We need a 1U cable ring panel for 19-inch racks, for the installers who buy our patch panels. They need somewhere to run patch cords sideways, above or below a switch. A cord has to go in and come out from the front with both its plugs still connected, without disturbing the others, and stay put once it's in. Plan for 48 cords of 6 mm; pushing one in or out should take 15 N at most. Support the cords at least every 150 mm so they don't droop over the ports. We'd sell about 4,000 panels a year. It's a mid-priced product: cost matters, but it sits at the front of the rack and has to look tidy.

It bolts to the front of standard posts (IEC 60297 / EIA-310): panel 482.6 x 43.65 mm in a 44.45 mm unit, hole centres 465.1 x 31.75 mm, M6 screws in cage nuts, 450 mm clear between the posts. Because of the rack doors, nothing may stand more than 150 mm in front of the posts. Keep it under 600 g, since people hold it up with one hand while starting the screws.

Each ring must take 20 N at its front end, downward or along the rack, without staying bent. With 20 N spread along every ring at once, none may hang more than 1.5 mm into the unit below. If a ring does get wrecked, it should be replaceable from the front with the panel still in the rack. All metal must be earthed through the posts, under 0.1 ohm. It's for dry indoor rooms, and there must be no sharp edges for hands or cords.

---

**What the cords and the rack ask for**

The rack fixes the face of the panel. What remains is a horizontal channel in front of it, and two things size that channel: 48 cords must fit, and the rings are long levers on a thin panel. The 20 N load matters more through its distance from the posts than through its size.

Loosely laid cords fill about half of a space. 48 cords of 6 mm have a section of 1,357 mm², so I want at least 2,700 mm² inside each ring. The unit is 44.45 mm high. A ring 40 mm high over the outside leaves 2.2 mm above and below it, and in 5 mm wire it is 30 mm high inside. At 123 mm deep it has 113 mm between base and tips, or 3,390 mm², and the cords fill 40% of it. An 80 mm ring would have only 2,100 mm² and be 65% full. Using the whole 150 mm allowance would give a ring of about 144 mm, but that one sags too far, as worked out below.

Three rings over the same 400 mm span would stand 200 mm apart. Four stand 133.5 mm apart, within the 150 mm asked.

**Letting a cord in but not out**

A hinged cover would hold the cords, but it adds parts and has to be opened for every change. A ring with a plain horizontal gap at the front needs no moving part, but a cord running along the panel lies parallel to that gap and can slip out through it.

So I slant the gap. Both legs bend inward at the front, and then each tip turns 53° sideways, one to the right and one to the left. The tips lie parallel, 5 mm apart. To put a cord in, you turn a short length of it parallel to the tips and push. Once released it straightens along the panel, and seen in that direction the tips' centre lines overlap by 9 mm, so the way out is closed.

A 6 mm cord springs the 5 mm gate open by 1 mm, half on each leg. A leg gives about 10 N/mm at its tip, so the spreading force is about 5 N.

**The wire**

With 20 N at the front of the lower leg, the lever to the base is 118 mm and the moment 2,360 Nmm. In 5 mm wire (section modulus 12.3 mm³) that is 192 MPa. The heel is bent to 6 mm on the centre line, and such a tight curve raises the stress on its inside to about 280 MPa. S355 wire yields at 355 MPa, so it holds. 4 mm wire would see about 380 MPa even before the curve is counted. Moulded nylon at about 3 GPa would need legs some 14 mm thick to be as stiff, and two of those would leave little of the 40 mm height.

All six bends have the same radius, so a CNC wire former makes the ring from coil with one bending tool. The shortest straight, between knee and shoulder, is only 2.2 mm, which the former's clamping must suit. The tips get 0.5 mm chamfers for hands and cords.

**Keeping the strip from twisting**

All four rings try to twist the strip between the posts. Spread along a ring, 20 N acts about 65 mm from the middle of the sheet and gives 1,310 Nmm. Two rings' worth acts over the 25 mm from post to outer ring, and one ring's worth over the next 133.5 mm. In 3.42 mm aluminium (torsional stiffness about 14.4 million Nmm²) the middle rings turn 0.0167 rad, just under 1°. At the front, 127 mm out, that is 2.1 mm. The wire's own bending adds about 0.8 mm and the play of the M6 screws in their slots 0.2 mm. Less the 2.2 mm of free space, the ring hangs about 0.9 mm into the unit below.

The same sum gives 1.9 mm for 3 mm sheet, and 2.2 mm for a 144 mm ring on the chosen sheet. Folded flanges on thinner sheet help little, because an open section's stiffness in twist goes with the cube of its thickness. In steel, 2 mm sheet sags 2.2 mm, and 2.5 mm sheet brings the panel to about 680 g. So the strip is flat 5052-H32 aluminium, 3.42 mm thick.

At 4,000 a year a die for a part this long is hard to justify, so the strip is turret punched, tapped in the sheet, parted and deburred. The rack slots are 10.3 x 6.4 mm. That passes M6 and leaves 2.75 mm of web to the long edge, 0.8 of the thickness; a wider slot would thin a web that is already narrow for punching.

**Joining a steel ring to an aluminium strip**

Steel wire can't be welded to aluminium, and a ring welded to the panel couldn't be replaced anyway. Each ring therefore gets its own foot of S235 steel, 43 x 20 x 2.28 mm, held by two M5 screws 31.5 mm apart, one above the other, so that the cords' weight can't turn it.

The wire crosses three embossed ribs on the foot, which concentrate the current for projection welding and collapse until the wire lies on the plate. A 20 N pull along the panel puts an estimated 110 MPa in the welds. The same pull levers the foot over its far edge, 7.5 mm from the screws: 2,460 / 7.5 / 2 is about 165 N a screw. The threads are tapped straight into the strip, 4.3 turns of M5 x 0.8, and should strip at around 6 kN, so inserts or nuts would add nothing.

The screws stand 8.5 mm to one side of the wire, which leaves 1.25 mm between head and wire. From the front, a driver shaft up to 12 mm thick passes the leg and tips, but it must be long enough to reach through the ring. The ring looks the same when turned by 180°, so one welded unit serves all four places; the right-hand pair is turned round and all screws face the middle.

With 16,000 feet a year, a simple progressive die pays: from coil slit to 43 mm it pierces, embosses, and parts the feet with a punch that rounds their corners to 1 mm. A plain shear would leave the corners square, and sharp to hands and cords. Ring and foot are welded bare, then nickel-chrome plated together. The screws are bought ISO 7045 M5 x 8. Their tips stand 2.3 mm behind the strip, well inside the 450 mm opening.

**Earth through an anodised panel**

Clear anodising looks tidy but insulates. The eight threads are masked, and so are the last 16 mm of the back at each end, where the posts touch. The path runs from ring to weld, foot, screw, thread, strip and post.

**Assembly**

Weld and plate the four units, lay them on the finished strip with their holes toward the middle, and drive eight screws from the ring side to about 1.5 Nm. Then check that the rings line up and the gates are open.

**Check against the brief**

- Rack fit: met; 482.6 x 43.65 mm, slots on 465.1 x 31.75 mm.
- In front of the posts: met; about 130 mm, even with the ribs at full height.
- Mass: met; about 465 g.
- 48 cords: met; 40% full.
- Support every 150 mm: met; 133.5 mm.
- Cord in or out with 15 N: to be tested; I expect about 5 N. Whether the other cords stay undisturbed has to be tried too, with all 48 in the rings.
- 20 N at a ring's front: to be tested, because of the welds; the wire holds by calculation, with about 280 MPa against 355.
- Sag of 1.5 mm: not shown yet; about 0.9 mm by calculation, or 1.2 mm if the feet also sit as low as their screw holes allow. The 0.3 mm left is used up if a ring leans by just 0.2°, so the bending and welding tolerances must be added to the sum before release, and the strip made thicker if they don't fit.
- Ring replaced from the front: met; two screws, with a long driver.
- Earth under 0.1 ohm: to be tested. Painted posts need toothed washers between strip and post, or bonding cage nuts with toothed washers under the M6 heads, to bite through the anodising.
- Edges: the corners of strip and feet rounded to 1 mm, wire tips chamfered, strip and feet deburred; to be checked by hand on first parts.
- Cost: not costed.

Three weak spots remain. If the whole load hangs at the very front of all four rings, they drop about 4 mm into the unit below. A 50 N tug at the front bends a ring for good; I accept that because a ring is quickly changed. And an 8 mm cable has to open the gate by 3 mm, which may take more than the 15 N allowed for a patch cord.

design.py (build123d, millimetres) builds the pieces and their assembly, and ends with product, the parts list, where each made piece names the folder of its shop programs. Its other words: joins: how the copies of a body hold; order: each copy with the way it comes from, and how far; stands: false if it is held, hung or bolted down; mounted: what a wall, door or bench holds; part_of: the larger machine; carries: the load of its use; yearly: how many are made in a year; spec: the ratings, loads, sizes and flows of such a product; tools: tool points with their payload.

FILE: design.py
"""19-inch 1U cable routing panel with four wire rings."""
from math import cos, radians, sin

from build123d import *


# Strip: its outline and slots are the 19-inch 1U rack face of IEC 60297 / EIA-310
STRIP_L, STRIP_W = 482.6, 43.65
STRIP_T = 3.42
CORNER_R = 1  # the feet's too; spares hands and cords
RACK_X, RACK_Y = 465.1, 31.75  # centres of the slots for M6 rack screws
SLOT_L = 10.3
SLOT_W = 6.4
BARE_L = 16  # at each end the back is not anodised, and earths the panel on the rack's posts

# Ring: a deep U whose two tips overlap, with a slanting gate between them
RINGS, RING_PITCH = 4, 133.5
RING_W, RING_H = 40, 123  # over the outside
WIRE_D = 5
BEND_R = 6  # on the wire's centre line
TIP_L, TIP_ANGLE = 18, 53
GATE = 5  # a 6 mm cord, turned parallel to the tips, springs them 1 apart
TIP_CHAMFER = 0.5  # spares hands and cords

# Foot: its origin lies under the middle of the wire
FOOT_L, FOOT_W = 43, 20
FOOT_T = 2.28  # stock strip
FOOT_EDGE = 4  # from the wire to the outer edge
SCREW_X = 8.5  # from the wire
SCREW_PITCH = 31.5
FOOT_HOLE = 5.5  # ISO 273 clearance for M5
RIBS, RIB_PITCH = 3, 8.5  # weld projections that lie across the ring's base
RIB_L, RIB_W, RIB_R, RIB_H = 3.6, 2.5, 1, 1  # their top and height; each gives a weld about 3.7 across the wire
RIB_X = 0.4  # from the wire, away from the outer edge

# Screw: ISO 7045 pan head with a cross recess
SCREW_D = 5
SCREW_L = 8
HEAD_D, HEAD_H, HEAD_RIM = 9.5, 3.7, 2
RECESS_L, RECESS_W, RECESS_FLOOR, RECESS_DEPTH = 4.9, 1.1, 1.5, 2.7

STRIP_Z = SCREW_L - FOOT_T - STRIP_T
LEG_Y = (RING_W - WIRE_D) / 2
KNEE_Y = (GATE + WIRE_D) / 2 / sin(radians(TIP_ANGLE))
RING_X = [(i - (RINGS - 1) / 2) * RING_PITCH for i in range(RINGS)]
FOOT_HOLES = [(SCREW_X, side * SCREW_PITCH / 2) for side in (-1, 1)]
RIB_PLACES = [(RIB_X, (i - (RIBS - 1) / 2) * RIB_PITCH) for i in range(RIBS)]
# The right-hand units are turned round, so that all screws face the middle
UNIT_PLACES = [Location((x, 0, 0), (0, 0, 180 if x > 0 else 0)) for x in RING_X]
SCREW_PLACES = [place * Pos(hole) for place in UNIT_PLACES for hole in FOOT_HOLES]


def ring_corners():
    """The corners of the wire's centre line from tip to tip: tip, knee, shoulder, heel, and back."""
    low, high = WIRE_D / 2, RING_H - WIRE_D / 2
    tip = (TIP_L * sin(radians(TIP_ANGLE)), TIP_L * cos(radians(TIP_ANGLE)) - KNEE_Y, high)
    half = [tip, (0, -KNEE_Y, high), (0, -LEG_Y, high), (0, -LEG_Y, low)]
    return half + [(-x, -y, z) for x, y, z in reversed(half)]


def make_strip():
    with BuildPart() as strip:
        with BuildSketch():
            RectangleRounded(STRIP_L, STRIP_W, CORNER_R)
            with GridLocations(RACK_X, RACK_Y, 2, 2):
                SlotOverall(SLOT_L, SLOT_W, mode=Mode.SUBTRACT)
        extrude(amount=STRIP_T)
        with Locations(SCREW_PLACES):
            Hole(SCREW_D / 2)  # tapped M5 and not anodised, so that the screws earth the rings
    return strip.part


def make_foot():
    with BuildPart() as foot:
        with BuildSketch():
            with Locations((FOOT_W / 2 - FOOT_EDGE, 0)):
                RectangleRounded(FOOT_W, FOOT_L, CORNER_R)
        extrude(amount=FOOT_T)
        with Locations(FOOT_HOLES):
            Hole(FOOT_HOLE / 2)
        # Embossed projections: ribs above, their pits below
        for z, mode in ((FOOT_T, Mode.ADD), (0, Mode.SUBTRACT)):
            with BuildSketch(Plane.XY.offset(z)):
                with Locations(RIB_PLACES):
                    RectangleRounded(RIB_L + 2 * RIB_H, RIB_W + 2 * RIB_H, RIB_R + RIB_H)
            extrude(amount=RIB_H, taper=45, mode=mode)
    return foot.part


def make_ring():
    with BuildPart() as ring:
        with BuildLine() as path:
            FilletPolyline(ring_corners(), radius=BEND_R)
        centre_line = path.wire()
        with BuildSketch(Plane(centre_line @ 0, z_dir=centre_line % 0)):
            Circle(WIRE_D / 2)
        sweep(path=centre_line)
        chamfer(ring.faces().filter_by(GeomType.PLANE).edges(), TIP_CHAMFER)
    return ring.part


def make_screw():
    with BuildPart() as screw:
        with BuildSketch(Plane.XZ):
            with BuildLine():
                Polyline((0, HEAD_H), (0, -SCREW_L), (SCREW_D / 2, -SCREW_L), (SCREW_D / 2, 0), (HEAD_D / 2, 0), (HEAD_D / 2, HEAD_RIM))
                TangentArc((0, HEAD_H), (HEAD_D / 2, HEAD_RIM), tangent=(1, 0))
            make_face()
        revolve(axis=Axis.Z)
        floor = HEAD_H - RECESS_DEPTH
        for plane in (Plane.XZ, Plane.YZ):
            with BuildSketch(plane):
                Polygon((-RECESS_FLOOR / 2, floor), (RECESS_FLOOR / 2, floor), (RECESS_L / 2, HEAD_H), (-RECESS_L / 2, HEAD_H), align=None)
            extrude(amount=RECESS_W / 2, both=True, mode=Mode.SUBTRACT)
    return screw.part


if __name__ == "__main__":
    strip, foot, ring, screw = make_strip(), make_foot(), make_ring(), make_screw()
    on_strip = Pos(0, 0, STRIP_Z + STRIP_T)
    on_foot = on_strip * Pos(0, 0, FOOT_T)
    assembly = Compound(children=[
        Pos(0, 0, STRIP_Z) * strip,  # Strip-1
        *[on_strip * place * foot for place in UNIT_PLACES],  # Foot
        *[on_foot * Pos(0, 0, RIB_H) * place * ring for place in UNIT_PLACES],  # Ring
        *[on_foot * place * screw for place in SCREW_PLACES],  # Screw
    ])

UNITS = range(1, RINGS + 1)
SCREWS = range(1, len(SCREW_PLACES) + 1)
UP = [0, 0, 1]
FRONT_Z = SCREW_L + RIB_H + RING_H
CORD_LOAD = 20  # newtons on each ring
product = {
    "name": "19-inch 1U cable routing panel with four wire rings",
    "yearly": 4000,
    "pieces": {
        "Strip": {"folder": "strip", "material": "aluminium 5052-H32", "finish": "clear anodised aluminium"},
        "Foot": {"folder": "foot", "material": "mild steel S235", "finish": "chrome"},
        "Ring": {"folder": "ring", "material": "structural steel S355", "finish": "chrome"},
        "Screw": {"bought": f"ISO7045 M{SCREW_D}x{SCREW_L}", "finish": "nickel"},
    },
    # Three projection welds a ring, made before plating. The ribs collapse until the wire lies on the foot, but are drawn as stamped
    "joins": [[f"Ring-{n}", f"Foot-{n}", "weld"] for n in UNITS],
    "order": [
        *[{"group": f"unit {n}", "steps": [{"put": [f"Foot-{n}"]}, {"put": [f"Ring-{n}"], "from": UP, "travel": 10}]} for n in UNITS],
        {"put": ["Strip-1"]},
        *[{"put": [f"@unit {n}"], "from": UP, "travel": 10} for n in UNITS],
        {"put": [f"Screw-{n}" for n in SCREWS], "from": UP, "travel": 20},
    ],
    "stands": False,
    "mounted": ["Strip-1"],
    "part_of": "19-inch rack",
    "carries": [{"on": [f"Ring-{n}"], "newtons": CORD_LOAD, "way": [0, -1, 0]} for n in UNITS],  # the cords' weight: in the rack, -y is down
    "spec": {
        "size": [STRIP_L, STRIP_W, FRONT_Z],
        "grams": 450,
        # Cords pulled along the panel, and down, at the front of a lower leg
        "loads": [{"on": "Ring-2", "newtons": CORD_LOAD, "way": way, "at": [RING_X[1], -LEG_Y, FRONT_Z - WIRE_D]} for way in ([1, 0, 0], [0, -1, 0])],
        "mates": [["Strip-1", "rack 19 1U"]],
        "swap": {"pull": UP, "grip": "Ring-2", "tools": True},  # after undoing four M6 rack screws, which are not drawn
    },
}
